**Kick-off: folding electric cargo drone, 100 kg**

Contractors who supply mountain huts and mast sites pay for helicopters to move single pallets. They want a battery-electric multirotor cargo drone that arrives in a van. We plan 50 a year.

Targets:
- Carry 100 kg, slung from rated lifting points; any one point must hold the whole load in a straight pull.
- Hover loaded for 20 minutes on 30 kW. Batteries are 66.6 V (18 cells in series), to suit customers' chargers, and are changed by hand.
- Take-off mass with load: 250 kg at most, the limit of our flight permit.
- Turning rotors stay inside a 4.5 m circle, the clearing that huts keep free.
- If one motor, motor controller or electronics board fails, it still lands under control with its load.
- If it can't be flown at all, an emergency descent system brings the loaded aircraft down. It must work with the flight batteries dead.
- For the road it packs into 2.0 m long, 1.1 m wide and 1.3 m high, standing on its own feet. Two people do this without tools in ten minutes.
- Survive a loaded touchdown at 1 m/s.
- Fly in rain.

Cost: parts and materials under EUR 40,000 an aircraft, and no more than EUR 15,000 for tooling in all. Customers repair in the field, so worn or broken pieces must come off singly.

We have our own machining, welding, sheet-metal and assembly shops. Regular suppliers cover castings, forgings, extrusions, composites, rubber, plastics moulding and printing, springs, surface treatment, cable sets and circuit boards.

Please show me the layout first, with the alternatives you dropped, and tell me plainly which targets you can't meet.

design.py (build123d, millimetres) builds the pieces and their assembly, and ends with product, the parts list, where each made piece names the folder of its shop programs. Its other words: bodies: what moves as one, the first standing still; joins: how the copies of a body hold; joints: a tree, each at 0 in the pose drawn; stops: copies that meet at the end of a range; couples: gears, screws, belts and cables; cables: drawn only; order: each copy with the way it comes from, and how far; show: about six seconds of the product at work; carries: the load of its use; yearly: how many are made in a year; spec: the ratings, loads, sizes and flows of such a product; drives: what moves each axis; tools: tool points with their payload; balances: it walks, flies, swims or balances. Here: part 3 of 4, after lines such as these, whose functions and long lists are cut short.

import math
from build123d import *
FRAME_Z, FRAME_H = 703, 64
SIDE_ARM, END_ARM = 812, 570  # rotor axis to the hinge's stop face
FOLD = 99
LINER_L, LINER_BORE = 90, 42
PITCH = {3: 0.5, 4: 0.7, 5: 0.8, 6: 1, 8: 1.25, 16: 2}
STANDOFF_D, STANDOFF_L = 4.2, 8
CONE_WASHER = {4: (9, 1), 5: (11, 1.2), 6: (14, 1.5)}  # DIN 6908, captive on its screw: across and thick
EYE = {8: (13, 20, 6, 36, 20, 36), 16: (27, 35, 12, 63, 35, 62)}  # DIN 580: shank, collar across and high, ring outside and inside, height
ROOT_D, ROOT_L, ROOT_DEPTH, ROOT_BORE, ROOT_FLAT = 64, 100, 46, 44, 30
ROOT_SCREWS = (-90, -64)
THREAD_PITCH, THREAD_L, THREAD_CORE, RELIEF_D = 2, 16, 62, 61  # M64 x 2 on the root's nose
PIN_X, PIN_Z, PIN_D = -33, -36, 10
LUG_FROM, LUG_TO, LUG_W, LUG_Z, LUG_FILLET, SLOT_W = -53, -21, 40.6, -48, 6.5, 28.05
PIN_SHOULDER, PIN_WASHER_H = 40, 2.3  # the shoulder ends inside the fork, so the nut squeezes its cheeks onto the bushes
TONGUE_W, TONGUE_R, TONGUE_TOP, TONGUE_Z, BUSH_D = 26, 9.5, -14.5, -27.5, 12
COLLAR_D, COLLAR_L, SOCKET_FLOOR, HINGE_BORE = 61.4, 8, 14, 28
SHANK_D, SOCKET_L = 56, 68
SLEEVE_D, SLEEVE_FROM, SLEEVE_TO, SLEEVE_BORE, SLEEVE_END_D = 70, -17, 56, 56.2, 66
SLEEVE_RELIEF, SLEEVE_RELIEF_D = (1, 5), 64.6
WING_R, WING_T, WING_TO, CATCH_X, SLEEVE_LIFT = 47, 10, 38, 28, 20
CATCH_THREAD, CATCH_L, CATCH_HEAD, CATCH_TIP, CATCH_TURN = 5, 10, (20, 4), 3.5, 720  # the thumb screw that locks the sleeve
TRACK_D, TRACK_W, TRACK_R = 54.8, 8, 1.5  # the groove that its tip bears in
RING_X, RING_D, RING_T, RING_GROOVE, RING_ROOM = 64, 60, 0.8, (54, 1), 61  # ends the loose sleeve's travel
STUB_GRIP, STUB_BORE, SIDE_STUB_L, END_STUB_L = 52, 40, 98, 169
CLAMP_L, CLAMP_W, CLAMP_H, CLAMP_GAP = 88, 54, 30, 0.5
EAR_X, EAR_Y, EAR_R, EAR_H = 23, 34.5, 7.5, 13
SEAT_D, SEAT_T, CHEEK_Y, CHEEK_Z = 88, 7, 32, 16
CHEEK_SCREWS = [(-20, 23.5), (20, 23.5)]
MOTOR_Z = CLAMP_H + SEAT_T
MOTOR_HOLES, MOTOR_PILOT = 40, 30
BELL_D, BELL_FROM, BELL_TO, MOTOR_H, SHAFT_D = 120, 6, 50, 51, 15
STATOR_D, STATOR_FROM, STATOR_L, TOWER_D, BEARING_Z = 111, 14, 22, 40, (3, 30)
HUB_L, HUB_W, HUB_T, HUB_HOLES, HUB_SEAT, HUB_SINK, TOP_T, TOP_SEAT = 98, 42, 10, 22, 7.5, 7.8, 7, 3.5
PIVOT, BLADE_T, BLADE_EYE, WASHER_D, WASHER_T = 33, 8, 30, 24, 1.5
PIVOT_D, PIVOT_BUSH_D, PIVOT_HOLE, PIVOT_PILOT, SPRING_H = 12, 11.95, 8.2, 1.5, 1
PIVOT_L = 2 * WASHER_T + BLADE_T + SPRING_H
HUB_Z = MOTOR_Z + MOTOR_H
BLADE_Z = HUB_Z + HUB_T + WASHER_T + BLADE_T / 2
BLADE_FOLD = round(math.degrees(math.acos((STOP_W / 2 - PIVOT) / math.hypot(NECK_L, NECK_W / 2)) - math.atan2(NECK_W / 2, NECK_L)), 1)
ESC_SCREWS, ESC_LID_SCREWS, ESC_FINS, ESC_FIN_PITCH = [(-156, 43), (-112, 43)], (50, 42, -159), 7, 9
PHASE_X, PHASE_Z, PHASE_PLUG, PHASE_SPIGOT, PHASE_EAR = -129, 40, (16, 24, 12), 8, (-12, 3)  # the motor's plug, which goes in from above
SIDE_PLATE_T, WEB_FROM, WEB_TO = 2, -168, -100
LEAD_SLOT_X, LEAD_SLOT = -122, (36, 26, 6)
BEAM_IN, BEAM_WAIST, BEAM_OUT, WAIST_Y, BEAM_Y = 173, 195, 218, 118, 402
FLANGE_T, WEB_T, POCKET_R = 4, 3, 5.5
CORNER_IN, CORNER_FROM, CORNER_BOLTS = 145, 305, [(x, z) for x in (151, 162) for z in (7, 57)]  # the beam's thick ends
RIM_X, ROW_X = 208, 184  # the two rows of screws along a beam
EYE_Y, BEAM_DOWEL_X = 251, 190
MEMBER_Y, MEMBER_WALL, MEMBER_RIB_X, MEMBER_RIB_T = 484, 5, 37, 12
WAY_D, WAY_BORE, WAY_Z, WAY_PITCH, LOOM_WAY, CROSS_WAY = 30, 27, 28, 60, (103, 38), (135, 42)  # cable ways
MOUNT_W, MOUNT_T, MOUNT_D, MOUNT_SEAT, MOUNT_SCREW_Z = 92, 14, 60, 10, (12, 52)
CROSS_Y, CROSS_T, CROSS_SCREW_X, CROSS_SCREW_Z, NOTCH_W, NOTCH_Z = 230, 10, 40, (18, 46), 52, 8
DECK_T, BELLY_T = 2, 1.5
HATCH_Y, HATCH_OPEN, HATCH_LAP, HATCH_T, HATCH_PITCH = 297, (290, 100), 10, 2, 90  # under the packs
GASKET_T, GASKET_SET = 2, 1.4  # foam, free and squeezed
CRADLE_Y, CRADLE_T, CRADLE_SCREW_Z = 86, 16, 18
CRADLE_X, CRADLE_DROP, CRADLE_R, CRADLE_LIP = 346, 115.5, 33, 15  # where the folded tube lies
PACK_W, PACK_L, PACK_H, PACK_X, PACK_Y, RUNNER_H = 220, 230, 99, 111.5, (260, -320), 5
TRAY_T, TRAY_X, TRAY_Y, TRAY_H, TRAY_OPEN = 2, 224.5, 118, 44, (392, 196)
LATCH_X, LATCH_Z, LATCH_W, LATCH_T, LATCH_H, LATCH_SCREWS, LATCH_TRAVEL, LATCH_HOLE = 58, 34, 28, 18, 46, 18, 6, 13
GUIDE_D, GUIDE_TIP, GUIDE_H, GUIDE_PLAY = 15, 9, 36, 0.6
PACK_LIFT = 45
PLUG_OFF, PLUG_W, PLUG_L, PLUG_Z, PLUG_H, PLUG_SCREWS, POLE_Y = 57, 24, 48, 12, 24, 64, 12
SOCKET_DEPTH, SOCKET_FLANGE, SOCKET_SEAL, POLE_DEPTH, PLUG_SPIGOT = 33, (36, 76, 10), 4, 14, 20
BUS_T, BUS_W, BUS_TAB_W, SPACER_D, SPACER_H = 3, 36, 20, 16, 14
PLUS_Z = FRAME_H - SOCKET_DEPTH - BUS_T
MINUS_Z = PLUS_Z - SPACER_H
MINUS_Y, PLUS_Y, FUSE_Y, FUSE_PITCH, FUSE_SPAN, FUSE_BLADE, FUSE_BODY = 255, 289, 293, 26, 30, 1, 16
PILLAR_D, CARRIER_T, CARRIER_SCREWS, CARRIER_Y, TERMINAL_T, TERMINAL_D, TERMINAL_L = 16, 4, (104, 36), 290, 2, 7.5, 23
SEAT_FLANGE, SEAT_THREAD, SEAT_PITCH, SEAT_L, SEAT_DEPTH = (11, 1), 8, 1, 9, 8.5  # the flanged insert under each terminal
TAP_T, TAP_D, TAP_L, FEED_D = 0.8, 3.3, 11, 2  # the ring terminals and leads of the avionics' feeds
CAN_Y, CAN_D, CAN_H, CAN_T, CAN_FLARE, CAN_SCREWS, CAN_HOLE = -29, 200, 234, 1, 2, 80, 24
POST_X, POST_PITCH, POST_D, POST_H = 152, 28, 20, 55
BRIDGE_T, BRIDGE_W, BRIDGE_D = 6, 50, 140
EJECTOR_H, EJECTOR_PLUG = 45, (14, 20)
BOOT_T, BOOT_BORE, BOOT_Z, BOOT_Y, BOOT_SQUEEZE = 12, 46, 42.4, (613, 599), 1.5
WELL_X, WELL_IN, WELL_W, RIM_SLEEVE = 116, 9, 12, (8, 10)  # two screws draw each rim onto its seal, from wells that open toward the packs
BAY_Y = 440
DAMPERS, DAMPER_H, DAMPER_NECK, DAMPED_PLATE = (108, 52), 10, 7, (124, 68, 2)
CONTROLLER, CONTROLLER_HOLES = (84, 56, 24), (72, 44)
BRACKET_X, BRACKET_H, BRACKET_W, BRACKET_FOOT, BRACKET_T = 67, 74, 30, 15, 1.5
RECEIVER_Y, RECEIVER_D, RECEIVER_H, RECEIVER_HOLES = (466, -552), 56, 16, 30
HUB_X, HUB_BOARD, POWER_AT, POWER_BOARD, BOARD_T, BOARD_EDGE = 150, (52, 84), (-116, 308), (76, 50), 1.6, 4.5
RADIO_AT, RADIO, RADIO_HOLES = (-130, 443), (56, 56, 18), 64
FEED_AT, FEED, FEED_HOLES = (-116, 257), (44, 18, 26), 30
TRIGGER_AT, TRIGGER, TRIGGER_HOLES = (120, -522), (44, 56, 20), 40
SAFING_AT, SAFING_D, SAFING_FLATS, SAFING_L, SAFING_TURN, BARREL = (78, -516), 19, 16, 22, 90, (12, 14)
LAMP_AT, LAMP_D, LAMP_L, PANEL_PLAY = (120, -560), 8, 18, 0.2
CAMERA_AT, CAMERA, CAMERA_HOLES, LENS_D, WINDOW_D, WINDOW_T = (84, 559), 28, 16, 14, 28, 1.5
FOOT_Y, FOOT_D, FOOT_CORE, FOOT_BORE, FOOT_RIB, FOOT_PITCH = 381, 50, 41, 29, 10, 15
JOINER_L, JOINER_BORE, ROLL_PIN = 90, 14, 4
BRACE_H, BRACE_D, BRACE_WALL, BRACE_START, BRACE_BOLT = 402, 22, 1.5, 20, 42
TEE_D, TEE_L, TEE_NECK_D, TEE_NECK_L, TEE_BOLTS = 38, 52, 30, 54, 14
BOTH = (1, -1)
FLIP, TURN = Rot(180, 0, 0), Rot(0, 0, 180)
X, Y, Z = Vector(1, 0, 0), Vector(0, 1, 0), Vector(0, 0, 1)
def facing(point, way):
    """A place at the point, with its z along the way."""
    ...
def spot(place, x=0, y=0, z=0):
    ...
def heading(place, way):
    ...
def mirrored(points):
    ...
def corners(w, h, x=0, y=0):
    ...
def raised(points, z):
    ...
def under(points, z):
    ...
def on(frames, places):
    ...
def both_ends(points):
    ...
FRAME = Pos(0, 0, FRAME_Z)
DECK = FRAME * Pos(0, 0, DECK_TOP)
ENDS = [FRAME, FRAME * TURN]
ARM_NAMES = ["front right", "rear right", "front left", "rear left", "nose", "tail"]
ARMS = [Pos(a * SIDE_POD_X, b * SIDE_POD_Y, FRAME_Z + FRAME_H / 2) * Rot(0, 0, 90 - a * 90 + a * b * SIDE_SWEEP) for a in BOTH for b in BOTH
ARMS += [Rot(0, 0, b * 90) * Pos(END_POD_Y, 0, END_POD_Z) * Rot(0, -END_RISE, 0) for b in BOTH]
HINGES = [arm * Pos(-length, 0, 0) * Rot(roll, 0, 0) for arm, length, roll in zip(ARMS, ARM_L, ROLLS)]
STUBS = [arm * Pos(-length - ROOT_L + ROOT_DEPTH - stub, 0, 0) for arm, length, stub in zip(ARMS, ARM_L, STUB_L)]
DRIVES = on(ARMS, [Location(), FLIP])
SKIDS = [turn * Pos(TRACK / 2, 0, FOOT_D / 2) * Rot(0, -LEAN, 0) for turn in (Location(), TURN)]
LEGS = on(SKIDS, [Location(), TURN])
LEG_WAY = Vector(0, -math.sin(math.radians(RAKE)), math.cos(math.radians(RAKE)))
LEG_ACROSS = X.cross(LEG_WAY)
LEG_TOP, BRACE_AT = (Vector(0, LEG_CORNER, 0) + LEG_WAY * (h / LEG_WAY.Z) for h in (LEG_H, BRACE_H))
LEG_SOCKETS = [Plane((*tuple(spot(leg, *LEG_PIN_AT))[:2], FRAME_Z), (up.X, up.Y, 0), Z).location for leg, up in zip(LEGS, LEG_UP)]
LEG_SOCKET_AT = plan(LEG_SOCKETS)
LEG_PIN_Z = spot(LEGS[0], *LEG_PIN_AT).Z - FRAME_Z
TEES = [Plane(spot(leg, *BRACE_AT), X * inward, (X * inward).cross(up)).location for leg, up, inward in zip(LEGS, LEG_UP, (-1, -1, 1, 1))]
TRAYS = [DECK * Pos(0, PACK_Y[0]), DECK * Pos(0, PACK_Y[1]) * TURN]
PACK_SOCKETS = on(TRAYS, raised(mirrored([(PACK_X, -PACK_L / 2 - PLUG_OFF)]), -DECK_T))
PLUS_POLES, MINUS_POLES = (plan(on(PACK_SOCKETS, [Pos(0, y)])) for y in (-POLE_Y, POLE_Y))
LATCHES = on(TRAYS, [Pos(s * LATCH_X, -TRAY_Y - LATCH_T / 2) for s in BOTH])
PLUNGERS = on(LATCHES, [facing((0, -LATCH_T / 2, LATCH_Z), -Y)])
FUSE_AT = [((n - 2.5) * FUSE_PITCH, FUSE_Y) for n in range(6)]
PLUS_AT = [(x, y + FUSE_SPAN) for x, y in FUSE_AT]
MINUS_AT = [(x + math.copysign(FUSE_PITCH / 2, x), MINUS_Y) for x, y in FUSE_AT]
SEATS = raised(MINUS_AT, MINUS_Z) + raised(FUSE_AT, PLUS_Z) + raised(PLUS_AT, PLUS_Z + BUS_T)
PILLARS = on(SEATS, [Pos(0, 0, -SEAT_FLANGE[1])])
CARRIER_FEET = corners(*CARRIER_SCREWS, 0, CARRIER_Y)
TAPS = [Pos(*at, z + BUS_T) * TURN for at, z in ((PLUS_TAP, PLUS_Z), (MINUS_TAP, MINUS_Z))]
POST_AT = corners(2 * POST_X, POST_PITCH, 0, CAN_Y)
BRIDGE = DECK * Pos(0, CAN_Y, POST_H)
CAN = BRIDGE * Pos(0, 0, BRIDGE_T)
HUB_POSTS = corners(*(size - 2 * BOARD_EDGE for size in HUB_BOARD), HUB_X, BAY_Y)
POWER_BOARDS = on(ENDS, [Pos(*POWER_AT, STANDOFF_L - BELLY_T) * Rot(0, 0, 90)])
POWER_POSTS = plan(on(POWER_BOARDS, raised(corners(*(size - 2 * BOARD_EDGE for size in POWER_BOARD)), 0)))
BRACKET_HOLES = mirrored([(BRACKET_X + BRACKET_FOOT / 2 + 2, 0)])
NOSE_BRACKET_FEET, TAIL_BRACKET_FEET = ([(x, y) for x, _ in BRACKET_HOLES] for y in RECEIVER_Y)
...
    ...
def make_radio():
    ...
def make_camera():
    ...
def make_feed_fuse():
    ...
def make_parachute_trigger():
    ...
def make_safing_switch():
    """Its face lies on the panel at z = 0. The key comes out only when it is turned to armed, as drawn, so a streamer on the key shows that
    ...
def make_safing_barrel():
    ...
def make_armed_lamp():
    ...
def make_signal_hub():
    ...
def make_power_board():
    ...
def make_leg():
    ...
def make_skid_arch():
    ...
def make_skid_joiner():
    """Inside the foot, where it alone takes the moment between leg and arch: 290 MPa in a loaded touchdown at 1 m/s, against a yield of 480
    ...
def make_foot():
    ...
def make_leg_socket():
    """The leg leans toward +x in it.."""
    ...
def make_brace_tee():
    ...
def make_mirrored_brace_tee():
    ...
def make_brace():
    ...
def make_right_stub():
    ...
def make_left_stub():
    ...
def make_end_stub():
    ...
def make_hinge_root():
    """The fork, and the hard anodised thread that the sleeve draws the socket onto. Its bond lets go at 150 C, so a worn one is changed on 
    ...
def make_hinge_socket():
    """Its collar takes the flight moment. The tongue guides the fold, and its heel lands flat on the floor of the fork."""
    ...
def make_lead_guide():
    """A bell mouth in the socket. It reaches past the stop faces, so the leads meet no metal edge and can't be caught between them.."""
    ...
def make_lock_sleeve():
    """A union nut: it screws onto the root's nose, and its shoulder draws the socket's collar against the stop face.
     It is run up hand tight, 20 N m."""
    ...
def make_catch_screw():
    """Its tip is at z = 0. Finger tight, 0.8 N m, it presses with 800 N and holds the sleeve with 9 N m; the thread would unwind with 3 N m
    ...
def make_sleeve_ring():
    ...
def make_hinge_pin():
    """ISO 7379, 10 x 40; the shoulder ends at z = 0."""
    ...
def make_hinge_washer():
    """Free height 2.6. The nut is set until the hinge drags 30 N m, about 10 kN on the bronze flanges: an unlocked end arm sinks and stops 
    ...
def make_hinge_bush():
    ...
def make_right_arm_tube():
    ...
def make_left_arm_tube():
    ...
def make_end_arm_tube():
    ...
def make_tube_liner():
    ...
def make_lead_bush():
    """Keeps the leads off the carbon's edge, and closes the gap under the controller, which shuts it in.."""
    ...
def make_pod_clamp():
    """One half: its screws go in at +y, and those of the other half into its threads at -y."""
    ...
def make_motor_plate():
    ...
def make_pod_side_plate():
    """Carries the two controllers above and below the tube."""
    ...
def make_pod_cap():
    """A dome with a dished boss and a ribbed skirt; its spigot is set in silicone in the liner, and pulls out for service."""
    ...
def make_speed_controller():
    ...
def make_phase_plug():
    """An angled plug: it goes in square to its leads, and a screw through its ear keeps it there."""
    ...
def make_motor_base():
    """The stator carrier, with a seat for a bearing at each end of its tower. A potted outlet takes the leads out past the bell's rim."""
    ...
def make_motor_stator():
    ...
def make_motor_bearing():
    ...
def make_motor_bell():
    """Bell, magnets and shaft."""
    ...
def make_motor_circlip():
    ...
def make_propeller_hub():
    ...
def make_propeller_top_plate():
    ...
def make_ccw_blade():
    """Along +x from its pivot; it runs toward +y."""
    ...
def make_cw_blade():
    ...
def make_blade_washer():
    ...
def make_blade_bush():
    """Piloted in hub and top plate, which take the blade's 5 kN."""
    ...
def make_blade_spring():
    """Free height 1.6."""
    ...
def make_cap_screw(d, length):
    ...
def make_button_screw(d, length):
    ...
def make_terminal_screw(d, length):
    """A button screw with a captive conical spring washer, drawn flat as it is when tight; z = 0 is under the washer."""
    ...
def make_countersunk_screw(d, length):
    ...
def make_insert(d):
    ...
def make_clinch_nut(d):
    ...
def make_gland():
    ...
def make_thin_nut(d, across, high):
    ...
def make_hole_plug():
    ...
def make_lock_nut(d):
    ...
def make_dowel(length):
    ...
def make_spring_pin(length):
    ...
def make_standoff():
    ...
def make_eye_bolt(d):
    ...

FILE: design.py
# ---------------------------------------------------------------- where each copy stands
ALONG_Y = Plane((0, 0, 0), Y, X).location  # x along y, z along x
CRADLES = [FRAME * Pos(0, 0, FRAME_H / 2) * Plane((a * (BEAM_WAIST - 1), b * CRADLE_Y, 0), X * a, -Y * a * b).location for a in BOTH for b in BOTH]
MOTORS = on(DRIVES, [Pos(0, 0, MOTOR_Z)])
HUBS = on(DRIVES, [Pos(0, 0, HUB_Z) * Rot(0, 0, 90)])
PIVOT_AT = mirrored([(PIVOT, 0)])
CCW_ON_TOP = [1, -1, -1, -1, 1, 1]  # the two rotors of a pod turn against each other, so half of the blades are mirrored
BLADES = {hand: [arm * Rot(0, 0, turn) * Pos(PIVOT, 0, hand * top * BLADE_Z) for arm, top in zip(ARMS, CCW_ON_TOP) for turn in (90, -90)] for hand in BOTH}
TEE_BOLT_AT = on(LEGS, [facing(BRACE_AT + LEG_WAY * s * TEE_BOLTS, -LEG_ACROSS) for s in BOTH])
DAMPED = DECK * Pos(0, BAY_Y, DAMPER_H)
BRACKETS = [DECK * Pos(0, RECEIVER_Y[0]), FRAME * Pos(0, RECEIVER_Y[1])]
HUB_Z0 = FRAME_H + STANDOFF_L
HUB = FRAME * Pos(HUB_X, BAY_Y, HUB_Z0)
HATCH_Z = GASKET_SET + HATCH_T
FUSE_Z = PLUS_Z + BUS_T
LUGS = raised(PLUS_AT, FUSE_Z + FUSE_BLADE) + raised(MINUS_AT, MINUS_Z + BUS_T)
CATCHES = on(HINGES, [facing((CATCH_X, TRACK_D / 2, 0), Y)])
PHASE_PLUGS = on(DRIVES, [Pos(PHASE_X, 0, PHASE_Z)])
SAFING, LAMP = on([FRAME], under([SAFING_AT, LAMP_AT], -BELLY_T))
PLATE_Y = CHEEK_Y + SIDE_PLATE_T
LOOM_AT = [(s * LOOM_WAY[0], LOOM_WAY[1]) for s in BOTH]  # the loom runs along the right side
MEMBER_BUSHES = [end * facing(point, way) for end, (x, z) in zip(ENDS, LOOM_AT)
                 for point, way in [((u, BEAM_Y, v), -Y) for u, v in ARM_WAYS + [(x, z)]] + [((0, MEMBER_Y - MEMBER_WALL, WAY_Z), -Y), ((x, MEMBER_Y, z), Y)]]

AT = {
    "Belly plate": [FRAME * Pos(0, 0, -BELLY_T)],
    "Side beam": ENDS,
    "Beam dowel": on(ENDS, [facing((BEAM_DOWEL_X, s * (BEAM_Y - 9), FRAME_H / 2), Y * s) for s in BOTH]),
    "End member": ENDS,
    "Corner bolt": on(ENDS, [facing((x, MEMBER_Y, z), Y) for x, z in mirrored(CORNER_BOLTS)]),
    "End mount": ENDS,
    "Mount screw": on(ENDS, [facing((x, MEMBER_Y + MOUNT_SEAT, z), Y) for x, z in mirrored([(MEMBER_RIB_X, z) for z in MOUNT_SCREW_Z])]),
    "Cross member": on(ENDS, [Pos(0, CROSS_Y)]),
    "Cable bush": MEMBER_BUSHES,
    "Loom bush": on(ENDS, [facing((s * CROSS_WAY[0], CROSS_Y - CROSS_T / 2, CROSS_WAY[1]), -Y) for s in BOTH]),
    "Cross screw": on(ENDS, [facing((BEAM_IN + WEB_T, s * CROSS_Y, z), X) for s in BOTH for z in CROSS_SCREW_Z]),
    "Belly screw": on([FRAME], under(BELLY_HOLES, -BELLY_T)),
    "Hole plug": on([FRAME], under(HAND_HOLES, -BELLY_T)),
    "Deck": [FRAME * Pos(0, 0, FRAME_H)],
    "Deck screw": on([DECK], raised(DECK_HOLES, 0)),
    "Clinch nut": on([FRAME], under(NOSE_BRACKET_FEET + RADIO_FEET + HATCH_FEET, FRAME_H)),
    "Belly nut": on([FRAME], under(TAIL_BRACKET_FEET, -BELLY_T)),
    "Hatch gasket": on([DECK], raised(both_ends([(0, HATCH_Y)]), 0)),
    "Hatch": on([DECK], raised(both_ends([(0, HATCH_Y)]), GASKET_SET)),
    "Hatch screw": on([DECK], raised(HATCH_FEET, HATCH_Z)),
    "Riser bush": [DECK],
    "Deck gland": [DECK * Pos(0, CAN_Y)],
    "Gland nut": on([FRAME], under([(0, CAN_Y)], FRAME_H)),
    "Cradle": CRADLES,
    "Cradle pad": on(CRADLES, [Pos(CRADLE_X - BEAM_WAIST + 1, CRADLE_DROP)]),
    "Cradle screw": on(CRADLES, [facing((1 - FLANGE_T, s * CRADLE_SCREW_Z, 0), -X) for s in BOTH]),
    "Cargo eye": on(ENDS, under([(RIM_X, s * EYE_Y) for s in BOTH], 0)),
    "Bridle eye": [DECK * Pos(x, y) * Rot(0, 0, turn) for (x, y), turn in zip(BRIDLE_EYES, BRIDLE_TURNS)],
    "Nose cover": ENDS[:1],
    "Tail cover": ENDS[1:],
    "Nose seal": ENDS[:1],
    "Tail seal": ENDS[1:],
    "Arm boot": [end * Plane.XZ.offset(-y).location for end, y in zip(ENDS, BOOT_Y)],
    "Camera window": [FRAME * WINDOW],
    "Cover insert": on([FRAME], under(COVER_FEET, 0)),
    "Cover screw": on([FRAME], under(COVER_FEET, -BELLY_T)),

    "Rim nut": on([FRAME], under(RIM_FEET, FRAME_H)),
    "Rim sleeve": on([DECK], raised(RIM_FEET, 0)),
    "Rim screw": on([DECK], raised(RIM_FEET, RIM_SLEEVE[1])),
    "Pack tray": TRAYS,
    "Tray screw": TRAY_SCREWS,
    "Guide post": GUIDES,
    "Guide screw": on(GUIDES, [Pos(0, 0, GUIDE_H)]),
    "Latch block": LATCHES,
    "Latch screw": on([FRAME], under(LATCH_FEET, FRAME_H)),
    "Plunger body": PLUNGERS,
    "Plunger pin": PLUNGERS,
    "Battery pack": on(TRAYS, raised(mirrored([(PACK_X, 0)]), TRAY_T)),
    "Pack socket": PACK_SOCKETS,
    "Socket gasket": on(PACK_SOCKETS, [Pos(0, 0, -GASKET_SET)]),
    "Pack socket screw": on([DECK], raised(PLUG_FEET, 0)),
    "Pack plug": on(PACK_SOCKETS, [Pos(0, 0, PLUG_Z)]),
    "Plus busbar": [FRAME * Pos(0, 0, PLUS_Z)],
    "Minus busbar": [FRAME * Pos(0, 0, MINUS_Z)],
    "Bus spacer": on([FRAME], raised(MINUS_POLES, MINUS_Z + BUS_T)),
    "Plus screw": on([FRAME], under(PLUS_POLES, PLUS_Z)),
    "Minus screw": on([FRAME], under(MINUS_POLES, MINUS_Z)),
    "Fuse carrier": ENDS,
    "Carrier nut": on(ENDS, under(CARRIER_FEET, -BELLY_T)),
    "Carrier screw": on(ENDS, raised(CARRIER_FEET, CARRIER_T)),
    "Terminal insert": on(ENDS, SEATS),
    "Motor fuse": on(ENDS, raised(FUSE_AT, FUSE_Z)),
    "Motor fuse screw": on(ENDS, raised(FUSE_AT, FUSE_Z + FUSE_BLADE)),
    "Cable lug": on(ENDS, LUGS),
    "Lug screw": on(ENDS, on(LUGS, [Pos(0, 0, TERMINAL_T)])),
    "Feed nut": [end * place * Pos(0, 0, -BUS_T) * FLIP for place in TAPS for end in ENDS],
    "Feed terminal": on(ENDS, TAPS),
    "Feed screw": on(ENDS, on(TAPS, [Pos(0, 0, TAP_T)])),
    "Bridge post": on([DECK], raised(POST_AT, 0)),
    "Post screw": on([FRAME], under(POST_AT, FRAME_H)),
    "Bridge screw": on([DECK], raised(POST_AT, POST_H + BRIDGE_T)),
    "Bridge": [BRIDGE],
    "Canister": [CAN],
    "Canister screw": on([BRIDGE], under(corners(CAN_SCREWS, CAN_SCREWS), 0)),
    "Ejector": [CAN * Pos(0, 0, CAN_T)],
    "Canopy": [CAN * Pos(0, 0, CAN_T + EJECTOR_H)],
    "Canister lid": [CAN * Pos(0, 0, CAN_H)],
    "Parachute trigger": [FRAME * Pos(*TRIGGER_AT)],
    "Trigger screw": on([FRAME], under(TRIGGER_FEET, -BELLY_T)),
    "Safing switch": [SAFING],
    "Safing barrel": [SAFING],
    "Safing nut": [FRAME * Pos(*SAFING_AT)],
    "Armed lamp": [LAMP],
    "Lamp nut": [FRAME * Pos(*LAMP_AT)],
    "Damper": on([DECK], raised(corners(*DAMPERS, 0, BAY_Y), 0)),
    "Damped plate": [DAMPED],
    "Flight controller": [DAMPED * Pos(0, 0, DAMPED_PLATE[2])],
    "Controller screw": on([DAMPED], under(corners(*CONTROLLER_HOLES), 0)),
    "Receiver bracket": BRACKETS,
    "Bracket screw": on(BRACKETS, raised(BRACKET_HOLES, BRACKET_T)),
    "Position receiver": on(BRACKETS, [Pos(0, 0, BRACKET_H)]),
    "Receiver screw": on(BRACKETS, under(mirrored([(RECEIVER_HOLES / 2, 0)]), BRACKET_H - BRACKET_T)),
    "Radio": [DECK * Pos(*RADIO_AT)],
    "Radio screw": on([DECK], raised(RADIO_FEET, 2)),
    "Camera": [FRAME * Pos(*CAMERA_AT)],
    "Camera screw": on([FRAME], under(CAMERA_FEET, -BELLY_T)),
    "Feed fuse": on(ENDS, [Pos(*FEED_AT)]),
    "Fuse screw": on([FRAME], under(FEED_FEET, -BELLY_T)),
    "Standoff": on([FRAME], raised(HUB_POSTS, FRAME_H) + raised(POWER_POSTS, -BELLY_T)),
    "Signal hub": [HUB],
    "Power board": POWER_BOARDS,
    "Board screw": on([FRAME], raised(HUB_POSTS, HUB_Z0 + BOARD_T) + raised(POWER_POSTS, STANDOFF_L - BELLY_T + BOARD_T)),
    "Leg": LEGS,
    "Skid arch": SKIDS,
    "Skid joiner": on(LEGS, [Pos(0, FOOT_Y - JOINER_L / 2) * ALONG_Y]),
    "Foot": on(LEGS, [Pos(0, FOOT_Y) * ALONG_Y]),
    "Skid pin": on(LEGS, [Pos(0, FOOT_Y + s * FOOT_PITCH) * ALONG_Y for s in BOTH]),
    "Leg socket": LEG_SOCKETS,
    "Leg pin": on(LEG_SOCKETS, [facing((0, 0, LEG_PIN_Z), Y)]),
    "Leg screw": on([FRAME], raised(LEG_SOCKET_AT, FRAME_H)),
    "Brace tee": TEES[::2],
    "Mirrored brace tee": TEES[1::2],
    "Brace": on(TEES[:2], [Pos(BRACE_START, 0, 0)]),
    "Tee bolt": on(TEE_BOLT_AT, [Pos(0, 0, (TEE_D + 1) / 2)]),
    "Tee nut": on(TEE_BOLT_AT, [FLIP * Pos(0, 0, (TEE_D + 1) / 2)]),
    "Brace bolt": on(TEES, [Pos(BRACE_BOLT, 0, TEE_NECK_D / 2 + 1)]),
    "Brace nut": on(TEES, [Pos(BRACE_BOLT, 0, -TEE_NECK_D / 2 - 1) * FLIP]),
    "Right stub": STUBS[:2],
    "Left stub": STUBS[2:4],
    "End stub": STUBS[4:],
    "Stub dowel": on(STUBS[:4], radial(STUB_GRIP / 2, FRAME_H / 2 - 10.5)) + on(STUBS[4:], radial(STUB_GRIP / 2, MOUNT_D / 2 - 10, 90)),
    "Hinge root": HINGES,
    "Root screw": on(HINGES, [place for x in ROOT_SCREWS for place in radial(x, ROOT_FLAT, 90)]),
    "Hinge socket": HINGES,
    "Lead guide": HINGES,
    "Hinge bush": on(HINGES, [facing((PIN_X, s * TONGUE_W / 2, PIN_Z), Y * s) for s in BOTH]),
    "Hinge pin": on(HINGES, [facing((PIN_X, LUG_W / 2 - PIN_SHOULDER, PIN_Z), Y)]),
    "Hinge washer": on(HINGES, [facing((PIN_X, -LUG_W / 2, PIN_Z), -Y)]),
    "Hinge nut": on(HINGES, [facing((PIN_X, -LUG_W / 2 - PIN_WASHER_H, PIN_Z), -Y)]),
    "Lock sleeve": HINGES,
    "Catch screw": CATCHES,
    "Sleeve ring": on(HINGES, [Pos(RING_X, 0, 0)]),
    "Right arm tube": [arm * Pos(SOCKET_FLOOR - SIDE_ARM, 0, 0) for arm in ARMS[:2]],
    "Left arm tube": [arm * Pos(SOCKET_FLOOR - SIDE_ARM, 0, 0) for arm in ARMS[2:4]],
    "End arm tube": [arm * Pos(SOCKET_FLOOR - END_ARM, 0, 0) for arm in ARMS[4:]],
    "Tube liner": [place for hinge, arm in zip(HINGES, ARMS) for place in (hinge * Pos(SOCKET_FLOOR, 0, 0) * Rot(90, 0, 0), arm * Pos(-LINER_L / 2, 0, 0))],
    "Socket dowel": on(HINGES, radial(SOCKET_FLOOR + LINER_L / 2, SHANK_D / 2 - 8.2, 90)),
    "Lead bush": on(DRIVES, [Pos(LEAD_SLOT_X, 0, 0)]),
    "Pod clamp": DRIVES,
    "Clamp dowel": on(DRIVES, [Pos(0, 0, CLAMP_H - 8.2)]),
    "Clamp screw": on(DRIVES, raised(mirrored([(EAR_X, EAR_Y)]), EAR_H - 5.5)),
    "Motor plate": DRIVES,
    "Motor screw": on(DRIVES, under(corners(MOTOR_HOLES, MOTOR_HOLES), CLAMP_H)),
    "Pod side plate": on(ARMS, [Pos(0, s * (PLATE_Y - SIDE_PLATE_T / 2)) * Rot(90, 0, 0) for s in BOTH]),
    "Cheek screw": on(ARMS, [facing((x, s * PLATE_Y, t * z), Y * s) for s in BOTH for x, z in CHEEK_SCREWS for t in BOTH]),
    "Speed controller": DRIVES,
    "Phase plug": PHASE_PLUGS,
    "Phase plug screw": on(PHASE_PLUGS, [Pos(PHASE_EAR[0], 0, PHASE_EAR[1])]),
    "Speed controller screw": on(ARMS, [facing((x, s * PLATE_Y, t * z), Y * s) for s in BOTH for x, z in ESC_SCREWS for t in BOTH]),
    "Pod cap": on(ARMS, [Pos(LINER_L / 2, 0, 0)]),
    "Motor base": MOTORS,
    "Motor stator": MOTORS,
    "Motor bearing": on(MOTORS, [Pos(0, 0, z) for z in BEARING_Z]),
    "Motor bell": MOTORS,
    "Motor circlip": MOTORS,
    "Propeller hub": HUBS,
    "Hub screw": on(HUBS, raised(corners(HUB_HOLES, HUB_HOLES), HUB_SEAT)),
    "Blade bush": on(HUBS, raised(PIVOT_AT, HUB_T - PIVOT_PILOT)),
    "Blade washer": on(HUBS, raised(PIVOT_AT, HUB_T) + raised(PIVOT_AT, HUB_T + WASHER_T + BLADE_T)),
    "CCW blade": BLADES[1],
    "CW blade": BLADES[-1],
    "Blade spring": on(HUBS, raised(PIVOT_AT, HUB_T + PIVOT_L - SPRING_H)),
    "Propeller top plate": on(HUBS, [Pos(0, 0, HUB_T + PIVOT_L)]),
    "Blade screw": on(HUBS, raised(PIVOT_AT, HUB_T + PIVOT_L + TOP_SEAT)),
}


def placed(name, piece):
    return [place * piece for place in AT[name]]


if __name__ == "__main__":
    assembly = Compound(children=[
        *placed("Belly plate", make_belly_plate()),  # Belly plate
        *placed("Side beam", make_side_beam()),  # Side beam
        *placed("Beam dowel", make_dowel(16)),  # Beam dowel
        *placed("End member", make_end_member()),  # End member
        *placed("Corner bolt", make_cap_screw(6, 100)),  # Corner bolt
        *placed("End mount", make_end_mount()),  # End mount
        *placed("Mount screw", make_cap_screw(6, 20)),  # Mount screw
        *placed("Cross member", make_cross_member()),  # Cross member
        *placed("Cable bush", make_cable_bush()),  # Cable bush
        *placed("Loom bush", make_cable_bush()),  # Loom bush
        *placed("Cross screw", make_cap_screw(5, 12)),  # Cross screw
        *placed("Belly screw", make_button_screw(5, 12)),  # Belly screw
        *placed("Hole plug", make_hole_plug()),  # Hole plug
        *placed("Deck", make_deck()),  # Deck
        *placed("Deck screw", make_button_screw(5, 12)),  # Deck screw
        *placed("Clinch nut", make_clinch_nut(3)),  # Clinch nut
        *placed("Belly nut", make_clinch_nut(3)),  # Belly nut
        *placed("Hatch gasket", make_hatch_gasket()),  # Hatch gasket
        *placed("Hatch", make_hatch()),  # Hatch
        *placed("Hatch screw", make_button_screw(3, 8)),  # Hatch screw
        *placed("Riser bush", make_riser_bush()),  # Riser bush
        *placed("Deck gland", make_gland()),  # Deck gland
        *placed("Gland nut", make_thin_nut(12, 18, 6)),  # Gland nut
        *placed("Cradle", make_cradle()),  # Cradle
        *placed("Cradle pad", make_cradle_pad()),  # Cradle pad
        *placed("Cradle screw", make_cap_screw(6, 16)),  # Cradle screw
        *placed("Cargo eye", make_eye_bolt(8)),  # Cargo eye
        *placed("Bridle eye", make_eye_bolt(16)),  # Bridle eye
        *placed("Nose cover", make_nose_cover()),  # Nose cover
        *placed("Tail cover", make_tail_cover()),  # Tail cover
        *placed("Nose seal", make_nose_seal()),  # Nose seal
        *placed("Tail seal", make_tail_seal()),  # Tail seal
        *placed("Arm boot", make_arm_boot()),  # Arm boot
        *placed("Camera window", make_camera_window()),  # Camera window
        *placed("Cover insert", make_insert(4)),  # Cover insert
        *placed("Cover screw", make_button_screw(4, 8)),  # Cover screw
        *placed("Rim nut", make_clinch_nut(4)),  # Rim nut
        *placed("Rim sleeve", make_rim_sleeve()),  # Rim sleeve
        *placed("Rim screw", make_button_screw(4, 16)),  # Rim screw
        *placed("Pack tray", make_pack_tray()),  # Pack tray
        *placed("Tray screw", make_button_screw(5, 14)),  # Tray screw
        *placed("Guide post", make_guide_post()),  # Guide post
        *placed("Guide screw", make_cap_screw(5, 50)),  # Guide screw
        *placed("Latch block", make_latch_block()),  # Latch block
        *placed("Latch screw", make_button_screw(4, 10)),  # Latch screw
        *placed("Plunger body", make_plunger_body()),  # Plunger body
        *placed("Plunger pin", make_plunger_pin()),  # Plunger pin
        *placed("Battery pack", make_pack()),  # Battery pack
        *placed("Pack socket", make_pack_socket()),  # Pack socket
        *placed("Socket gasket", make_socket_gasket()),  # Socket gasket
        *placed("Pack socket screw", make_button_screw(4, 10)),  # Pack socket screw
        *placed("Pack plug", make_pack_plug()),  # Pack plug
        *placed("Plus busbar", make_plus_busbar()),  # Plus busbar
        *placed("Minus busbar", make_minus_busbar()),  # Minus busbar
        *placed("Bus spacer", make_bus_spacer()),  # Bus spacer
        *placed("Plus screw", make_terminal_screw(6, 16)),  # Plus screw
        *placed("Minus screw", make_terminal_screw(6, 30)),  # Minus screw
        *placed("Fuse carrier", make_fuse_carrier()),  # Fuse carrier
        *placed("Carrier nut", make_clinch_nut(4)),  # Carrier nut
        *placed("Carrier screw", make_button_screw(4, 8)),  # Carrier screw
        *placed("Terminal insert", make_terminal_insert()),  # Terminal insert
        *placed("Motor fuse", make_motor_fuse()),  # Motor fuse
        *placed("Motor fuse screw", make_terminal_screw(5, 14)),  # Motor fuse screw
        *placed("Cable lug", make_cable_lug()),  # Cable lug
        *placed("Lug screw", make_terminal_screw(5, 14)),  # Lug screw
        *placed("Feed nut", make_clinch_nut(4)),  # Feed nut
        *placed("Feed terminal", make_feed_terminal()),  # Feed terminal
        *placed("Feed screw", make_terminal_screw(4, 8)),  # Feed screw
        *placed("Bridge post", make_bridge_post()),  # Bridge post
        *placed("Post screw", make_button_screw(5, 12)),  # Post screw
        *placed("Bridge screw", make_button_screw(5, 16)),  # Bridge screw
        *placed("Bridge", make_bridge()),  # Bridge
        *placed("Canister", make_canister()),  # Canister
        *placed("Canister screw", make_button_screw(5, 16)),  # Canister screw
        *placed("Ejector", make_ejector()),  # Ejector
        *placed("Canopy", make_canopy()),  # Canopy
        *placed("Canister lid", make_canister_lid()),  # Canister lid
        *placed("Parachute trigger", make_parachute_trigger()),  # Parachute trigger
        *placed("Trigger screw", make_button_screw(3, 6)),  # Trigger screw
        *placed("Safing switch", make_safing_switch()),  # Safing switch
        *placed("Safing barrel", make_safing_barrel()),  # Safing barrel
        *placed("Safing nut", make_thin_nut(SAFING_D, 22, 3)),  # Safing nut
        *placed("Armed lamp", make_armed_lamp()),  # Armed lamp
        *placed("Lamp nut", make_thin_nut(LAMP_D, 10, 2)),  # Lamp nut
        *placed("Damper", make_damper()),  # Damper
        *placed("Damped plate", make_damped_plate()),  # Damped plate
        *placed("Flight controller", make_flight_controller()),  # Flight controller
        *placed("Controller screw", make_button_screw(3, 6)),  # Controller screw
        *placed("Receiver bracket", make_receiver_bracket()),  # Receiver bracket
        *placed("Bracket screw", make_button_screw(3, 6)),  # Bracket screw
        *placed("Position receiver", make_position_receiver()),  # Position receiver
        *placed("Receiver screw", make_button_screw(3, 6)),  # Receiver screw
        *placed("Radio", make_radio()),  # Radio
        *placed("Radio screw", make_button_screw(3, 6)),  # Radio screw
        *placed("Camera", make_camera()),  # Camera
        *placed("Camera screw", make_button_screw(3, 6)),  # Camera screw
        *placed("Feed fuse", make_feed_fuse()),  # Feed fuse
        *placed("Fuse screw", make_button_screw(3, 6)),  # Fuse screw
        *placed("Standoff", make_standoff()),  # Standoff
        *placed("Signal hub", make_signal_hub()),  # Signal hub
        *placed("Power board", make_power_board()),  # Power board
        *placed("Board screw", make_button_screw(3, 6)),  # Board screw
        *placed("Leg", make_leg()),  # Leg
        *placed("Skid arch", make_skid_arch()),  # Skid arch
        *placed("Skid joiner", make_skid_joiner()),  # Skid joiner
        *placed("Foot", make_foot()),  # Foot
        *placed("Skid pin", make_spring_pin(40)),  # Skid pin
        *placed("Leg socket", make_leg_socket()),  # Leg socket
        *placed("Leg pin", make_spring_pin(50)),  # Leg pin
        *placed("Leg screw", make_button_screw(6, 20)),  # Leg screw
        *placed("Brace tee", make_brace_tee()),  # Brace tee
        *placed("Mirrored brace tee", make_mirrored_brace_tee()),  # Mirrored brace tee
        *placed("Brace", make_brace()),  # Brace
        *placed("Tee bolt", make_cap_screw(4, 45)),  # Tee bolt
        *placed("Tee nut", make_lock_nut(4)),  # Tee nut
        *placed("Brace bolt", make_cap_screw(4, 40)),  # Brace bolt
        *placed("Brace nut", make_lock_nut(4)),  # Brace nut
        *placed("Right stub", make_right_stub()),  # Right stub
        *placed("Left stub", make_left_stub()),  # Left stub
        *placed("End stub", make_end_stub()),  # End stub
        *placed("Stub dowel", make_dowel(10)),  # Stub dowel
        *placed("Hinge root", make_hinge_root()),  # Hinge root
        *placed("Root screw", make_button_screw(5, 10)),  # Root screw
        *placed("Hinge socket", make_hinge_socket()),  # Hinge socket
        *placed("Lead guide", make_lead_guide()),  # Lead guide
        *placed("Hinge bush", make_hinge_bush()),  # Hinge bush
        *placed("Hinge pin", make_hinge_pin()),  # Hinge pin
        *placed("Hinge washer", make_hinge_washer()),  # Hinge washer
        *placed("Hinge nut", make_lock_nut(8)),  # Hinge nut
        *placed("Lock sleeve", make_lock_sleeve()),  # Lock sleeve
        *placed("Catch screw", make_catch_screw()),  # Catch screw
        *placed("Sleeve ring", make_sleeve_ring()),  # Sleeve ring
        *placed("Right arm tube", make_right_arm_tube()),  # Right arm tube
        *placed("Left arm tube", make_left_arm_tube()),  # Left arm tube
        *placed("End arm tube", make_end_arm_tube()),  # End arm tube
        *placed("Tube liner", make_tube_liner()),  # Tube liner
        *placed("Socket dowel", make_dowel(8)),  # Socket dowel
        *placed("Lead bush", make_lead_bush()),  # Lead bush
        *placed("Pod clamp", make_pod_clamp()),  # Pod clamp
        *placed("Clamp dowel", make_dowel(8)),  # Clamp dowel
        *placed("Clamp screw", make_cap_screw(5, 20)),  # Clamp screw
        *placed("Motor plate", make_motor_plate()),  # Motor plate
        *placed("Motor screw", make_countersunk_screw(5, 16)),  # Motor screw
        *placed("Pod side plate", make_pod_side_plate()),  # Pod side plate
        *placed("Cheek screw", make_button_screw(5, 16)),  # Cheek screw
        *placed("Speed controller", make_speed_controller()),  # Speed controller
        *placed("Phase plug", make_phase_plug()),  # Phase plug
        *placed("Phase plug screw", make_button_screw(3, 8)),  # Phase plug screw
        *placed("Speed controller screw", make_button_screw(4, 8)),  # Speed controller screw
        *placed("Pod cap", make_pod_cap()),  # Pod cap
        *placed("Motor base", make_motor_base()),  # Motor base
        *placed("Motor stator", make_motor_stator()),  # Motor stator
        *placed("Motor bearing", make_motor_bearing()),  # Motor bearing
        *placed("Motor bell", make_motor_bell()),  # Motor bell
        *placed("Motor circlip", make_motor_circlip()),  # Motor circlip
        *placed("Propeller hub", make_propeller_hub()),  # Propeller hub
        *placed("Hub screw", make_cap_screw(4, 16)),  # Hub screw
        *placed("Blade bush", make_blade_bush()),  # Blade bush
        *placed("Blade washer", make_blade_washer()),  # Blade washer
        *placed("CCW blade", make_ccw_blade()),  # CCW blade
        *placed("CW blade", make_cw_blade()),  # CW blade
        *placed("Blade spring", make_blade_spring()),  # Blade spring
        *placed("Propeller top plate", make_propeller_top_plate()),  # Propeller top plate
        *placed("Blade screw", make_button_screw(8, 25)),  # Blade screw
    ])


# ---------------------------------------------------------------- the product
def copies(name, k=0, of=1):
    """The k-th of so many equal shares of a piece's copies."""
    each = len(AT[name]) // of
    return [f"{name}-{n + 1}" for n in range(k * each, (k + 1) * each)]


def place_of(copy):
    name, n = copy.rsplit("-", 1)
    return AT[name][int(n) - 1]


def shares(names, k, of):
    return [copy for name in names for copy in copies(name, k, of)]


def listed(vector):
    return [round(v, 4) + 0 for v in vector]


def made(material, finish, **more):
    return {"material": material, "finish": finish, **more}


def bought(what, material, finish, grams=None, **more):
    return {"bought": what, "material": material, "finish": finish, **({"grams": grams} if grams else {}), **more}


def thread(d, start, end, male=False, pitch=None):
    return {"male": male, "d": d, "pitch": pitch or PITCH[d], "from": listed(start), "to": listed(end)}


def tapped(d, depth, places):
    return [thread(d, place.position, spot(place, z=-depth)) for place in places]


def terminal_screw(d, length, grams):
    return bought(f"button head screw M{d}x{length}, 10.9, with captive conical spring washer DIN 6908", "steel", "zinc steel", grams,
                  threads=[thread(d, (0, 0, 0), (0, 0, CONE_WASHER[d][1] - length), True)])


AL, AL_HARD, AL_SHEET = "aluminium 6061-T6", "aluminium 7075-T6", "aluminium 5052-H32"
BLACK, RED, NYLON, RUBBER = "#2a2a2c anodised", "#e01212 paint", "black plastic", "black rubber"
MOTOR = "brushless outrunner motor 11122, 60 KV, shaft 15, 66.6 V, 150 A peak"
PLUNGER = "index plunger M12x1.5, pin 6, travel 6, with rest position"
TUBE = "carbon fibre tube 50 x 46, cut and drilled to drawing, "
KEY_SWITCH = "panel key switch M19, 2 positions, maintained, 2 changeover contacts of 4 A, IP65"
PILOT_LAMP = "sealed panel LED M8 x 0.75 with its resistor and lead, 12 V, red, IP67"
TAPE = "closed-cell EPDM foam tape 5 x 3, self-adhesive, cut to length, "

MADE = {
    "Belly plate": made(AL, BLACK), "Side beam": made(AL, BLACK), "End member": made(AL, BLACK), "End mount": made(AL, BLACK),
    "Cross member": made(AL, BLACK), "Deck": made(AL, BLACK), "Cradle": made(AL, BLACK), "Cradle pad": made("rubber EPDM", RUBBER),
    "Hatch gasket": made("foam", RUBBER), "Socket gasket": made("foam", RUBBER), "Arm boot": made("foam", RUBBER), "Camera window": made("PC", "clear"),
    "Hatch": made("PC V0", NYLON), "Cable bush": made("PA12", NYLON), "Loom bush": made("PA12", NYLON, folder="cable_bush"), "Riser bush": made("PA12", NYLON),
    "Nose cover": made("PA12", RED), "Tail cover": made("PA12", RED), "Pack tray": made(AL_SHEET, BLACK), "Guide post": made(AL, BLACK),
    "Latch block": made(AL, BLACK, threads=[thread(12, (0, -LATCH_T / 2, LATCH_Z), (0, LATCH_T / 2, LATCH_Z), pitch=1.5)]),
    "Plus busbar": made("copper", "red paint"), "Minus busbar": made("copper", "black paint"), "Bus spacer": made("copper", "tin"),
    "Fuse carrier": made("phenolic laminate", "#6b3a1e plastic", threads=[thread(SEAT_THREAD, top.position, spot(top, z=-SEAT_DEPTH), pitch=SEAT_PITCH) for top in PILLARS]),
    "Bridge post": made(AL, BLACK), "Bridge": made(AL, BLACK),
    "Canister": made(AL_SHEET, BLACK), "Canister lid": made("PA12", NYLON), "Damped plate": made(AL, BLACK), "Receiver bracket": made(AL_SHEET, BLACK),
    "Signal hub": made("FR4", "green"), "Power board": made("FR4", "green"),
    "Leg": made(AL, BLACK), "Skid arch": made(AL, BLACK), "Skid joiner": made(AL_HARD, BLACK), "Foot": made("rubber EPDM", RUBBER),
    "Leg socket": made(AL, BLACK), "Brace tee": made("PA12", NYLON), "Mirrored brace tee": made("PA12", NYLON), "Brace": made(AL, BLACK),
    "Right stub": made(AL, BLACK), "Left stub": made(AL, BLACK), "End stub": made(AL, BLACK),
    "Hinge root": made(AL_HARD, BLACK, threads=[thread(ROOT_D, (0, 0, 0), (-THREAD_L, 0, 0), True, THREAD_PITCH)]),
    "Hinge socket": made(AL_HARD, BLACK), "Lead guide": made("PA12", NYLON),
    "Lock sleeve": made(AL, BLACK, threads=[thread(ROOT_D, (SLEEVE_FROM, 0, 0), (SLEEVE_RELIEF[0], 0, 0), False, THREAD_PITCH)]),
    "Tube liner": made(AL, BLACK), "Lead bush": made("PA12", NYLON), "Pod clamp": made(AL, BLACK), "Motor plate": made(AL, BLACK), "Pod side plate": made(AL, BLACK),
    "Pod cap": made("ASA", NYLON), "Propeller hub": made(AL_HARD, BLACK), "Propeller top plate": made(AL_HARD, BLACK), "Blade bush": made("alloy steel 42CrMo4", "nickel"),
}
# Screws are of grade 10.9; all that have no lock nut go in with medium thread locker.
STANDARD = {
    "ISO4762 M4x16": ["Hub screw"], "ISO4762 M4x40": ["Brace bolt"], "ISO4762 M4x45": ["Tee bolt"], "ISO4762 M5x12": ["Cross screw"], "ISO4762 M5x20": ["Clamp screw"],
    "ISO4762 M5x50": ["Guide screw"], "ISO4762 M6x16": ["Cradle screw"], "ISO4762 M6x20": ["Mount screw"], "ISO4762 M6x100": ["Corner bolt"],
    "ISO7380 M3x6": ["Controller screw", "Receiver screw", "Camera screw", "Board screw", "Bracket screw", "Radio screw", "Fuse screw", "Trigger screw"],
    "ISO7380 M3x8": ["Hatch screw", "Phase plug screw"], "ISO7380 M4x8": ["Speed controller screw", "Cover screw", "Carrier screw"],
    "ISO7380 M4x10": ["Latch screw", "Pack socket screw"], "ISO7380 M4x16": ["Rim screw"],
    "ISO7380 M5x10": ["Root screw"], "ISO7380 M5x12": ["Belly screw", "Deck screw", "Post screw"], "ISO7380 M5x14": ["Tray screw"],
    "ISO7380 M5x16": ["Cheek screw", "Canister screw", "Bridge screw"], "ISO7380 M6x20": ["Leg screw"],
    "ISO7380 M8x25": ["Blade screw"], "ISO10642 M5x16": ["Motor screw"], "ISO10511 M4": ["Tee nut", "Brace nut"], "ISO7040 M8": ["Hinge nut"], "ISO4035 M12x1.5": ["Gland nut"],
    "STANDOFF M3x8": ["Standoff"], "CLINCH M3": ["Clinch nut", "Belly nut"], "CLINCH M4": ["Carrier nut", "Feed nut", "Rim nut"], "INSERT M4x8": ["Cover insert"],
    "ISO2338 5x8": ["Socket dowel", "Clamp dowel"], "ISO2338 5x10": ["Stub dowel"], "ISO2338 5x16": ["Beam dowel"], "GLAND M12": ["Deck gland"],
}
UNITS = {
    "Cargo eye": bought("eye bolt DIN580 M8, 140 kg, steel C15E, black zinc-plated", "steel", "blackened steel", 47, threads=[thread(8, (0, 0, 0), (0, 0, -EYE[8][0]), True)]),
    "Bridle eye": bought("eye bolt DIN580 M16, 700 kg, steel C15E, black zinc-plated", "steel", "blackened steel", 280, threads=[thread(16, (0, 0, 0), (0, 0, -EYE[16][0]), True)]),
    "Hole plug": bought("snap-in hole plug 50 mm, flat head 56, panel 1.5", "PA66", NYLON, 6),
    "Nose seal": bought(TAPE + "for the nose", "foam", RUBBER, 2),
    "Tail seal": bought(TAPE + "for the tail", "foam", RUBBER, 2),
    "Rim sleeve": bought("aluminium round spacer M4 x 10, plain, outside 8", "aluminium", "aluminium", 0.97),
    "Catch screw": bought("knurled thumb screw M5 x 10, low, head 20 x 4, with brass tip and nylon locking patch", "stainless steel 303", "blackened steel", 11,
                          threads=[thread(CATCH_THREAD, (0, 0, CATCH_L), (0, 0, 1), True)]),
    "Sleeve ring": bought("spiral retaining ring for a 56 shaft, light series, 0.8 thick", "stainless steel 301", "steel", 3.4, flexible=True),
    "Hinge washer": bought("conical spring washer DIN 6796 for M8, 18 x 8.4 x 2", "spring steel", "blackened steel", 3.1),
    "Plunger body": bought(PLUNGER, "steel", "blackened steel", 16, threads=[thread(12, (0, 0, -1), (0, 0, -20), True, 1.5)]),
    "Plunger pin": bought(PLUNGER, "steel", NYLON, 16),
    "Battery pack": bought("lithium battery pack 18S, 66.6 V, 44 Ah, 300 A, 440 A for 10 s, with protection board, CAN, fuse, thermistor and a carrying strap on its lid", "PC-ABS", "#1c1c1e plastic", 10000),
    "Pack socket": bought("anti-spark panel socket, 2 poles of 350 A and 4 signal pins, keyed, M6 terminals", "PA6-GF30 V0", NYLON, 130,
                          threads=tapped(6, POLE_DEPTH, under([(0, s * POLE_Y) for s in BOTH], -SOCKET_DEPTH)) + tapped(4, 9, raised([(0, s * PLUG_SCREWS / 2) for s in BOTH], 0))),
    "Pack plug": bought("anti-spark battery plug, 2 poles of 350 A and 4 signal pins, keyed, with two squeeze-to-release latches", "PA6-GF30 V0", NYLON, 90),
    "Motor fuse": bought("bolt-down fuse 125 A, 125 V DC, breaks 10 kA, M5 holes at 30", "PA6-GF30 V0", NYLON, 9),
    "Cable lug": bought("bare ring terminal 10 mm2, M5", "copper", "tin", 4),
    "Feed terminal": bought("bare ring terminal 1.5 mm2, M4", "copper", "tin", 0.5),
    "Terminal insert": bought("flanged threaded insert M5, outside M8 x 1, flange 11 x 1, 9 long", "brass", "tin", 3,
                              threads=[thread(5, (0, 0, 0), (0, 0, -SEAT_L)), thread(SEAT_THREAD, (0, 0, -SEAT_FLANGE[1]), (0, 0, -SEAT_L), True, SEAT_PITCH)]),
    "Feed screw": terminal_screw(4, 8, 1.6), "Motor fuse screw": terminal_screw(5, 14, 3.5), "Lug screw": terminal_screw(5, 14, 3.5),
    "Plus screw": terminal_screw(6, 16, 6), "Minus screw": terminal_screw(6, 30, 9),
    "Phase plug": bought("angled motor plug, 3 poles of 150 A peak, keyed, with a screw ear", "PA6-GF30 V0", NYLON, 16),
    "Parachute trigger": bought("parachute trigger with its own cell, protection and 12 V 1 W charger, fall and tilt sensors, radio, serial link, arming input, lamp output, "
                                "12 V firing output and two isolated 12 V cut outputs", "ASA", NYLON, 70, threads=tapped(3, 6, under([(0, s * TRIGGER_HOLES / 2) for s in BOTH], 0))),
    "Safing switch": bought(KEY_SWITCH, "zinc", "nickel", 30, threads=[thread(SAFING_D, (0, 0, 0), (0, 0, -SAFING_L), True, 1)]),
    "Safing barrel": bought(KEY_SWITCH, "zinc", "nickel", 9),
    "Safing nut": bought(KEY_SWITCH, "steel", "nickel", 3, threads=[thread(SAFING_D, (0, 0, 0), (0, 0, 3), pitch=1)]),
    "Armed lamp": bought(PILOT_LAMP, "brass", "nickel", 4.6, threads=[thread(LAMP_D, (0, 0, 0), (0, 0, 2 - LAMP_L), True, 0.75)]),
    "Lamp nut": bought(PILOT_LAMP, "brass", "nickel", 0.6, threads=[thread(LAMP_D, (0, 0, 0), (0, 0, 2), pitch=0.75)]),
    "Ejector": bought("spring-loaded parachute ejector, 12 V release", AL, "dark grey paint", 800, threads=tapped(5, 10, under(corners(CAN_SCREWS, CAN_SCREWS), 0))),
    "Canopy": bought("packed rescue canopy with lines, slider and shock absorber, opens with 3 g at 250 kg", "fabric", "orange fabric", 3000),
    "Damper": bought("silicone damping ball 14 x 10, for holes of 7", "silicone", "blue silicone", 2),
    "Flight controller": bought("flight controller with three IMUs, barometer, two isolated supply inputs, limited supply outputs, 12 PWM outputs and CAN, 12 V 3 W", AL, "dark grey paint", 150, threads=tapped(3, 6, under(corners(*CONTROLLER_HOLES), 0))),
    "Position receiver": bought("RTK GNSS receiver with antenna, for heading by two antennas, CAN, 12 V 1 W", "ASA", NYLON, 45, threads=tapped(3, 6, under(mirrored([(RECEIVER_HOLES / 2, 0)]), 0))),
    "Radio": bought("control and video radio module with antennas, 12 V 5 W", AL, "dark grey paint", 75),
    "Camera": bought("pilot camera module, 12 V 1.5 W", AL, NYLON, 35, threads=tapped(3, 6, under(mirrored([(CAMERA_HOLES / 2, 0)]), 0))),
    "Feed fuse": bought("covered fuse block with fuse 3 A, 125 V DC, and a through terminal for minus", "PA6-GF30 V0", NYLON, 30,
                        threads=tapped(3, 6, under(mirrored([(FEED_HOLES / 2, 0)]), 0))),
    "Skid pin": bought("slotted spring pin ISO 8752 4 x 40", "spring steel", "blackened steel", 2.5),
    "Leg pin": bought("slotted spring pin ISO 8752 4 x 50", "spring steel", "blackened steel", 3),
    "Hinge bush": bought("wrapped bronze flanged bush 10 x 12 x 12, flange 18", "bronze", "bronze", 4.8),
    "Hinge pin": bought("shoulder screw 10 x 40, M8, ISO 7379, 12.9", "steel", "blackened steel", 39, threads=[thread(8, (0, 0, -2.8), (0, 0, -13), True)]),
    "Right arm tube": bought(TUBE + "843 long, right", "carbon fibre", "#3a3a3c plastic", 390),
    "Left arm tube": bought(TUBE + "843 long, left", "carbon fibre", "#3a3a3c plastic", 390),
    "End arm tube": bought(TUBE + "601 long", "carbon fibre", "#3a3a3c plastic", 275),
    "Speed controller": bought("potted brushless speed controller, 18S, 66.6 V, 150 A, set to draw 100 A at most, logic-level PWM", AL, BLACK, 380,
                               threads=tapped(4, 8, [facing((x, s * CHEEK_Y, z), Y * s) for x, z in ESC_SCREWS for s in BOTH]) + tapped(3, 7, [Pos(PHASE_X + PHASE_EAR[0], 0, PHASE_Z)])),
    "Motor base": bought(MOTOR, AL_HARD, BLACK, 150, threads=tapped(5, 10.5, under(corners(MOTOR_HOLES, MOTOR_HOLES), 0))),
    "Motor stator": bought(MOTOR, "electrical steel M270-35A", "copper", 850),
    "Motor bearing": bought(MOTOR, "bearing steel 100Cr6", "steel", 30),
    "Motor bell": bought(MOTOR, AL_HARD, BLACK, 480, threads=tapped(4, 10, raised(corners(HUB_HOLES, HUB_HOLES), MOTOR_H))),
    "Motor circlip": bought(MOTOR, "spring steel", "blackened steel", 1),
    "Blade washer": bought("steel-backed composite thrust washer 12 x 24 x 1.5", "steel", "steel", 3.8),
    "Blade spring": bought("disc spring DIN 2093 C, 25 x 12.2 x 0.7", "spring steel", "blackened steel", 2.1, flexible=True),
    "CCW blade": bought("carbon folding propeller blade 48 x 17.5, counter-clockwise", "carbon fibre", "#2a2a2c plastic", 180),
    "CW blade": bought("carbon folding propeller blade 48 x 17.5, clockwise", "carbon fibre", "#2a2a2c plastic", 180),
}
PIECES = {name: {"folder": name.lower().replace(" ", "_"), **entry} for name, entry in MADE.items()}
PIECES |= {name: {"bought": size, "finish": "blackened steel"} for size, names in STANDARD.items() for name in names} | UNITS

TUBES, STUB_COPIES = (copies(f"Right {what}") + copies(f"Left {what}") + copies(f"End {what}") for what in ("arm tube", "stub"))
ON_ARM = ["Hinge socket", "Hinge bush", "Lead guide", "Sleeve ring", "Tube liner", "Socket dowel", "Lead bush", "Pod clamp", "Clamp dowel", "Clamp screw", "Motor plate", "Motor screw", "Pod side plate",
          "Cheek screw", "Speed controller", "Speed controller screw", "Phase plug", "Phase plug screw", "Pod cap", "Motor base", "Motor stator", "Motor bearing"]
ON_ROTOR = ["Motor bell", "Motor circlip", "Propeller hub", "Hub screw", "Blade bush", "Blade washer", "Blade spring", "Propeller top plate", "Blade screw"]
ROTORS = [f"{arm} {level} rotor" for arm in ARM_NAMES for level in ("upper", "lower")]
HANDS = [top * level for top in CCW_ON_TOP for level in BOTH]
ROTOR_BLADES = [copies("CCW blade" if hand > 0 else "CW blade", j // 2, 6) for j, hand in enumerate(HANDS)]
SLEEVE_TURN = 360 * SLEEVE_LIFT / THREAD_PITCH
CATCH_OUT = 360 * math.ceil((SLEEVE_D - TRACK_D) / 2 / PITCH[CATCH_THREAD])
BODIES, JOINTS, STOPS, COUPLES, MOTOR_DRIVES, JOINS = {"frame": copies("Deck")}, [], [], [], [], []


def joint(name, kind, parent, members, place, way, **more):
    BODIES[name] = members
    JOINTS.append({"name": name, "type": kind, "on": parent, "moves": name, "at": listed(place.position), "axis": listed(heading(place, way)), **more})


def stop(name, at, *between):
    STOPS.append({"joint": name, "at": at, "between": list(between)})


def join(how, names, *hosts):
    """Each host takes an equal share of the copies."""
    JOINS.extend([copy, hosts[n * len(hosts) // len(names)], how] for n, copy in enumerate(names))


def blades_in(k):
    """Both rotors' blades laid along the arm."""
    return {f"{ROTORS[j]} blade {n + 1}": 90 * s for j in (2 * k, 2 * k + 1) for n, s in enumerate(BOTH)}


# The sleeve rides on the arm and screws onto the root. With its catch screw backed off by two turns, it is off the thread after eight turns, and slides to its ring
# An unlocked arm is swung by hand, against its hinge's friction, to its cradle or to hang from the nose or tail; the friction keeps it there, and the heel is the stop behind that.
for k, arm in enumerate(ARM_NAMES):
    root, socket, sleeve, catch, ring = (f"{name}-{k + 1}" for name in ("Hinge root", "Hinge socket", "Lock sleeve", "Catch screw", "Sleeve ring"))
    freed = {f"{arm} catch": CATCH_TURN}
    joint(f"{arm} arm", "hinge", "frame", shares(ON_ARM, k, 6) + [TUBES[k]], HINGES[k] * Pos(PIN_X, 0, PIN_Z), Y, range=[0, FOLD],
          after={**freed, f"{arm} sleeve.turn": SLEEVE_TURN, **blades_in(k)}, holds_by=[sleeve, root])
    joint(f"{arm} sleeve", "turn-slide", f"{arm} arm", [sleeve], HINGES[k], X, range={"slide": [0, SLEEVE_LIFT], "turn": [0, SLEEVE_TURN]}, after=freed, holds_by=[catch, socket])
    joint(f"{arm} catch", "screw", f"{arm} sleeve", [catch], CATCHES[k], Z, pitch=PITCH[CATCH_THREAD], range=[0, CATCH_OUT], comes_out=True)
    stop(f"{arm} catch", 0, catch, socket)
    COUPLES.append({"follows": f"{arm} sleeve.slide", "drive": f"{arm} sleeve.turn", "ratio": THREAD_PITCH / 360, "between": [root, sleeve]})
    stop(f"{arm} arm", 0, socket, root)
    stop(f"{arm} arm", FOLD, socket, root)
    stop(f"{arm} sleeve.turn", 0, sleeve, socket)
    stop(f"{arm} sleeve.turn", SLEEVE_TURN, sleeve, ring)
    join("glue", [STUB_COPIES[k]], f"End member-{(1, 2, 1, 2)[k]}" if k < 4 else f"End mount-{k - 3}")
    join("glue", copies("Stub dowel", k, 6), JOINS[-1][1])
    join("glue", [root], STUB_COPIES[k])
    join("glue", [socket] + copies("Tube liner", k, 6), TUBES[k])
    join("glue", shares(["Socket dowel", "Lead guide"], k, 6), socket)
    join("snap", [ring], socket)
    join("press", copies("Hinge bush", k, 6), socket)
    join("glue", copies("Pod cap", k, 6), copies("Tube liner", k, 6)[1])
for j, rotor in enumerate(ROTORS):
    joint(rotor, "hinge", f"{ARM_NAMES[j // 2]} arm", shares(ON_ROTOR, j, 12), MOTORS[j], heading(DRIVES[j].inverse() * ARMS[j // 2], Z * HANDS[j]))
    MOTOR_DRIVES.append({"joint": rotor, "by": [f"Motor stator-{j + 1}", f"Motor bell-{j + 1}"], "rated": 12, "peak": 24, "speed": 19200, "brake": False})
    for n, blade in enumerate(ROTOR_BLADES[j]):
        washer = min(copies("Blade washer", j, 12), key=lambda copy: (place_of(copy).position - place_of(blade).position).length)
        joint(f"{rotor} blade {n + 1}", "hinge", rotor, [blade], place_of(blade), Z, range=[-BLADE_FOLD, BLADE_FOLD], holds_by=[washer, blade])
        for s in BOTH:
            stop(f"{rotor} blade {n + 1}", s * BLADE_FOLD, blade, f"Propeller hub-{j + 1}")
for n, (pack, pin, body) in enumerate(zip(copies("Battery pack"), copies("Plunger pin"), copies("Plunger body")), 1):
    joint(f"latch {n}", "slide", "frame", [pin], place_of(pin), Z, range=[0, LATCH_TRAVEL], holds_by=[pin, body])
    joint(f"pack {n}", "slide", "frame", [pack], place_of(pack), Z, range=[0, PACK_LIFT], after={f"latch {n}": LATCH_TRAVEL}, comes_out=True, holds_by=[pin, pack])
    stop(f"pack {n}", 0, pack, f"Pack tray-{(n + 1) // 2}")
joint("safing key", "hinge", "frame", copies("Safing barrel"), SAFING, Z, range=[0, SAFING_TURN], holds_by=copies("Safing barrel") + copies("Safing switch"))

for how, name, host in [("glue", "Beam dowel", "Side beam"), ("glue", "Cradle pad", "Cradle"), ("glue", "Clamp dowel", "Pod clamp"), ("glue", "Cable bush", "End member"),
                        ("glue", "Loom bush", "Cross member"), ("glue", "Riser bush", "Deck"), ("glue", "Nose seal", "Deck"), ("glue", "Tail seal", "Deck"),
                        ("glue", "Arm boot", "Belly plate"), ("glue", "Camera window", "Nose cover"), ("snap", "Hole plug", "Belly plate"), ("snap", "Canister lid", "Canister"),
                        ("snap", "Pack plug", "Pack socket"), ("snap", "Damper", "Deck"), ("snap", "Damper", "Damped plate"), ("press", "Rim nut", "Deck"), ("press", "Carrier nut", "Belly plate"),
                        ("press", "Skid pin", "Skid joiner"), ("press", "Foot", "Leg"), ("press", "Leg pin", "Leg socket"), ("press", "Clinch nut", "Deck"), ("press", "Belly nut", "Belly plate")]:
    join(how, copies(name), *copies(host))
join("press", copies("Standoff"), "Deck-1", "Belly plate-1", "Belly plate-1")
join("press", copies("Cover insert"), "Nose cover-1", "Tail cover-1")  # inserts are knurled, and set hot
join("glue", copies("Rim sleeve"), "Nose cover-1", "Tail cover-1")
join("press", copies("Feed nut"), "Plus busbar-1", "Minus busbar-1")


# ---------------------------------------------------------------- order of assembly
def put(names, way=Z, travel=50):
    """The copies come from their own way; those that share a direction share a step."""
    ways = {}
    for copy in copies(names) if isinstance(names, str) else names:
        ways.setdefault(tuple(listed(heading(place_of(copy), way))), []).append(copy)
    return [{"put": each, "from": list(direction), "travel": travel} for direction, each in ways.items()]


def singly(names, way=Z, travel=50):
    return [step for copy in names for step in put([copy], way, travel)]


def first(*names):
    return [{"put": list(names)}]


def group(name, steps, way=None, travel=0):
    return [{"group": name, "steps": steps}, {"put": ["@" + name], **({"from": listed(way), "travel": travel} if travel else {})}]


def beam_steps(k):
    steps = first(f"Side beam-{k + 1}") + put(copies("Beam dowel", k, 2))
    return steps + put(copies("Cradle", k, 2), X) + put(copies("Cradle screw", k, 2)) + put(copies("Cradle pad", k, 2), Z, 20)
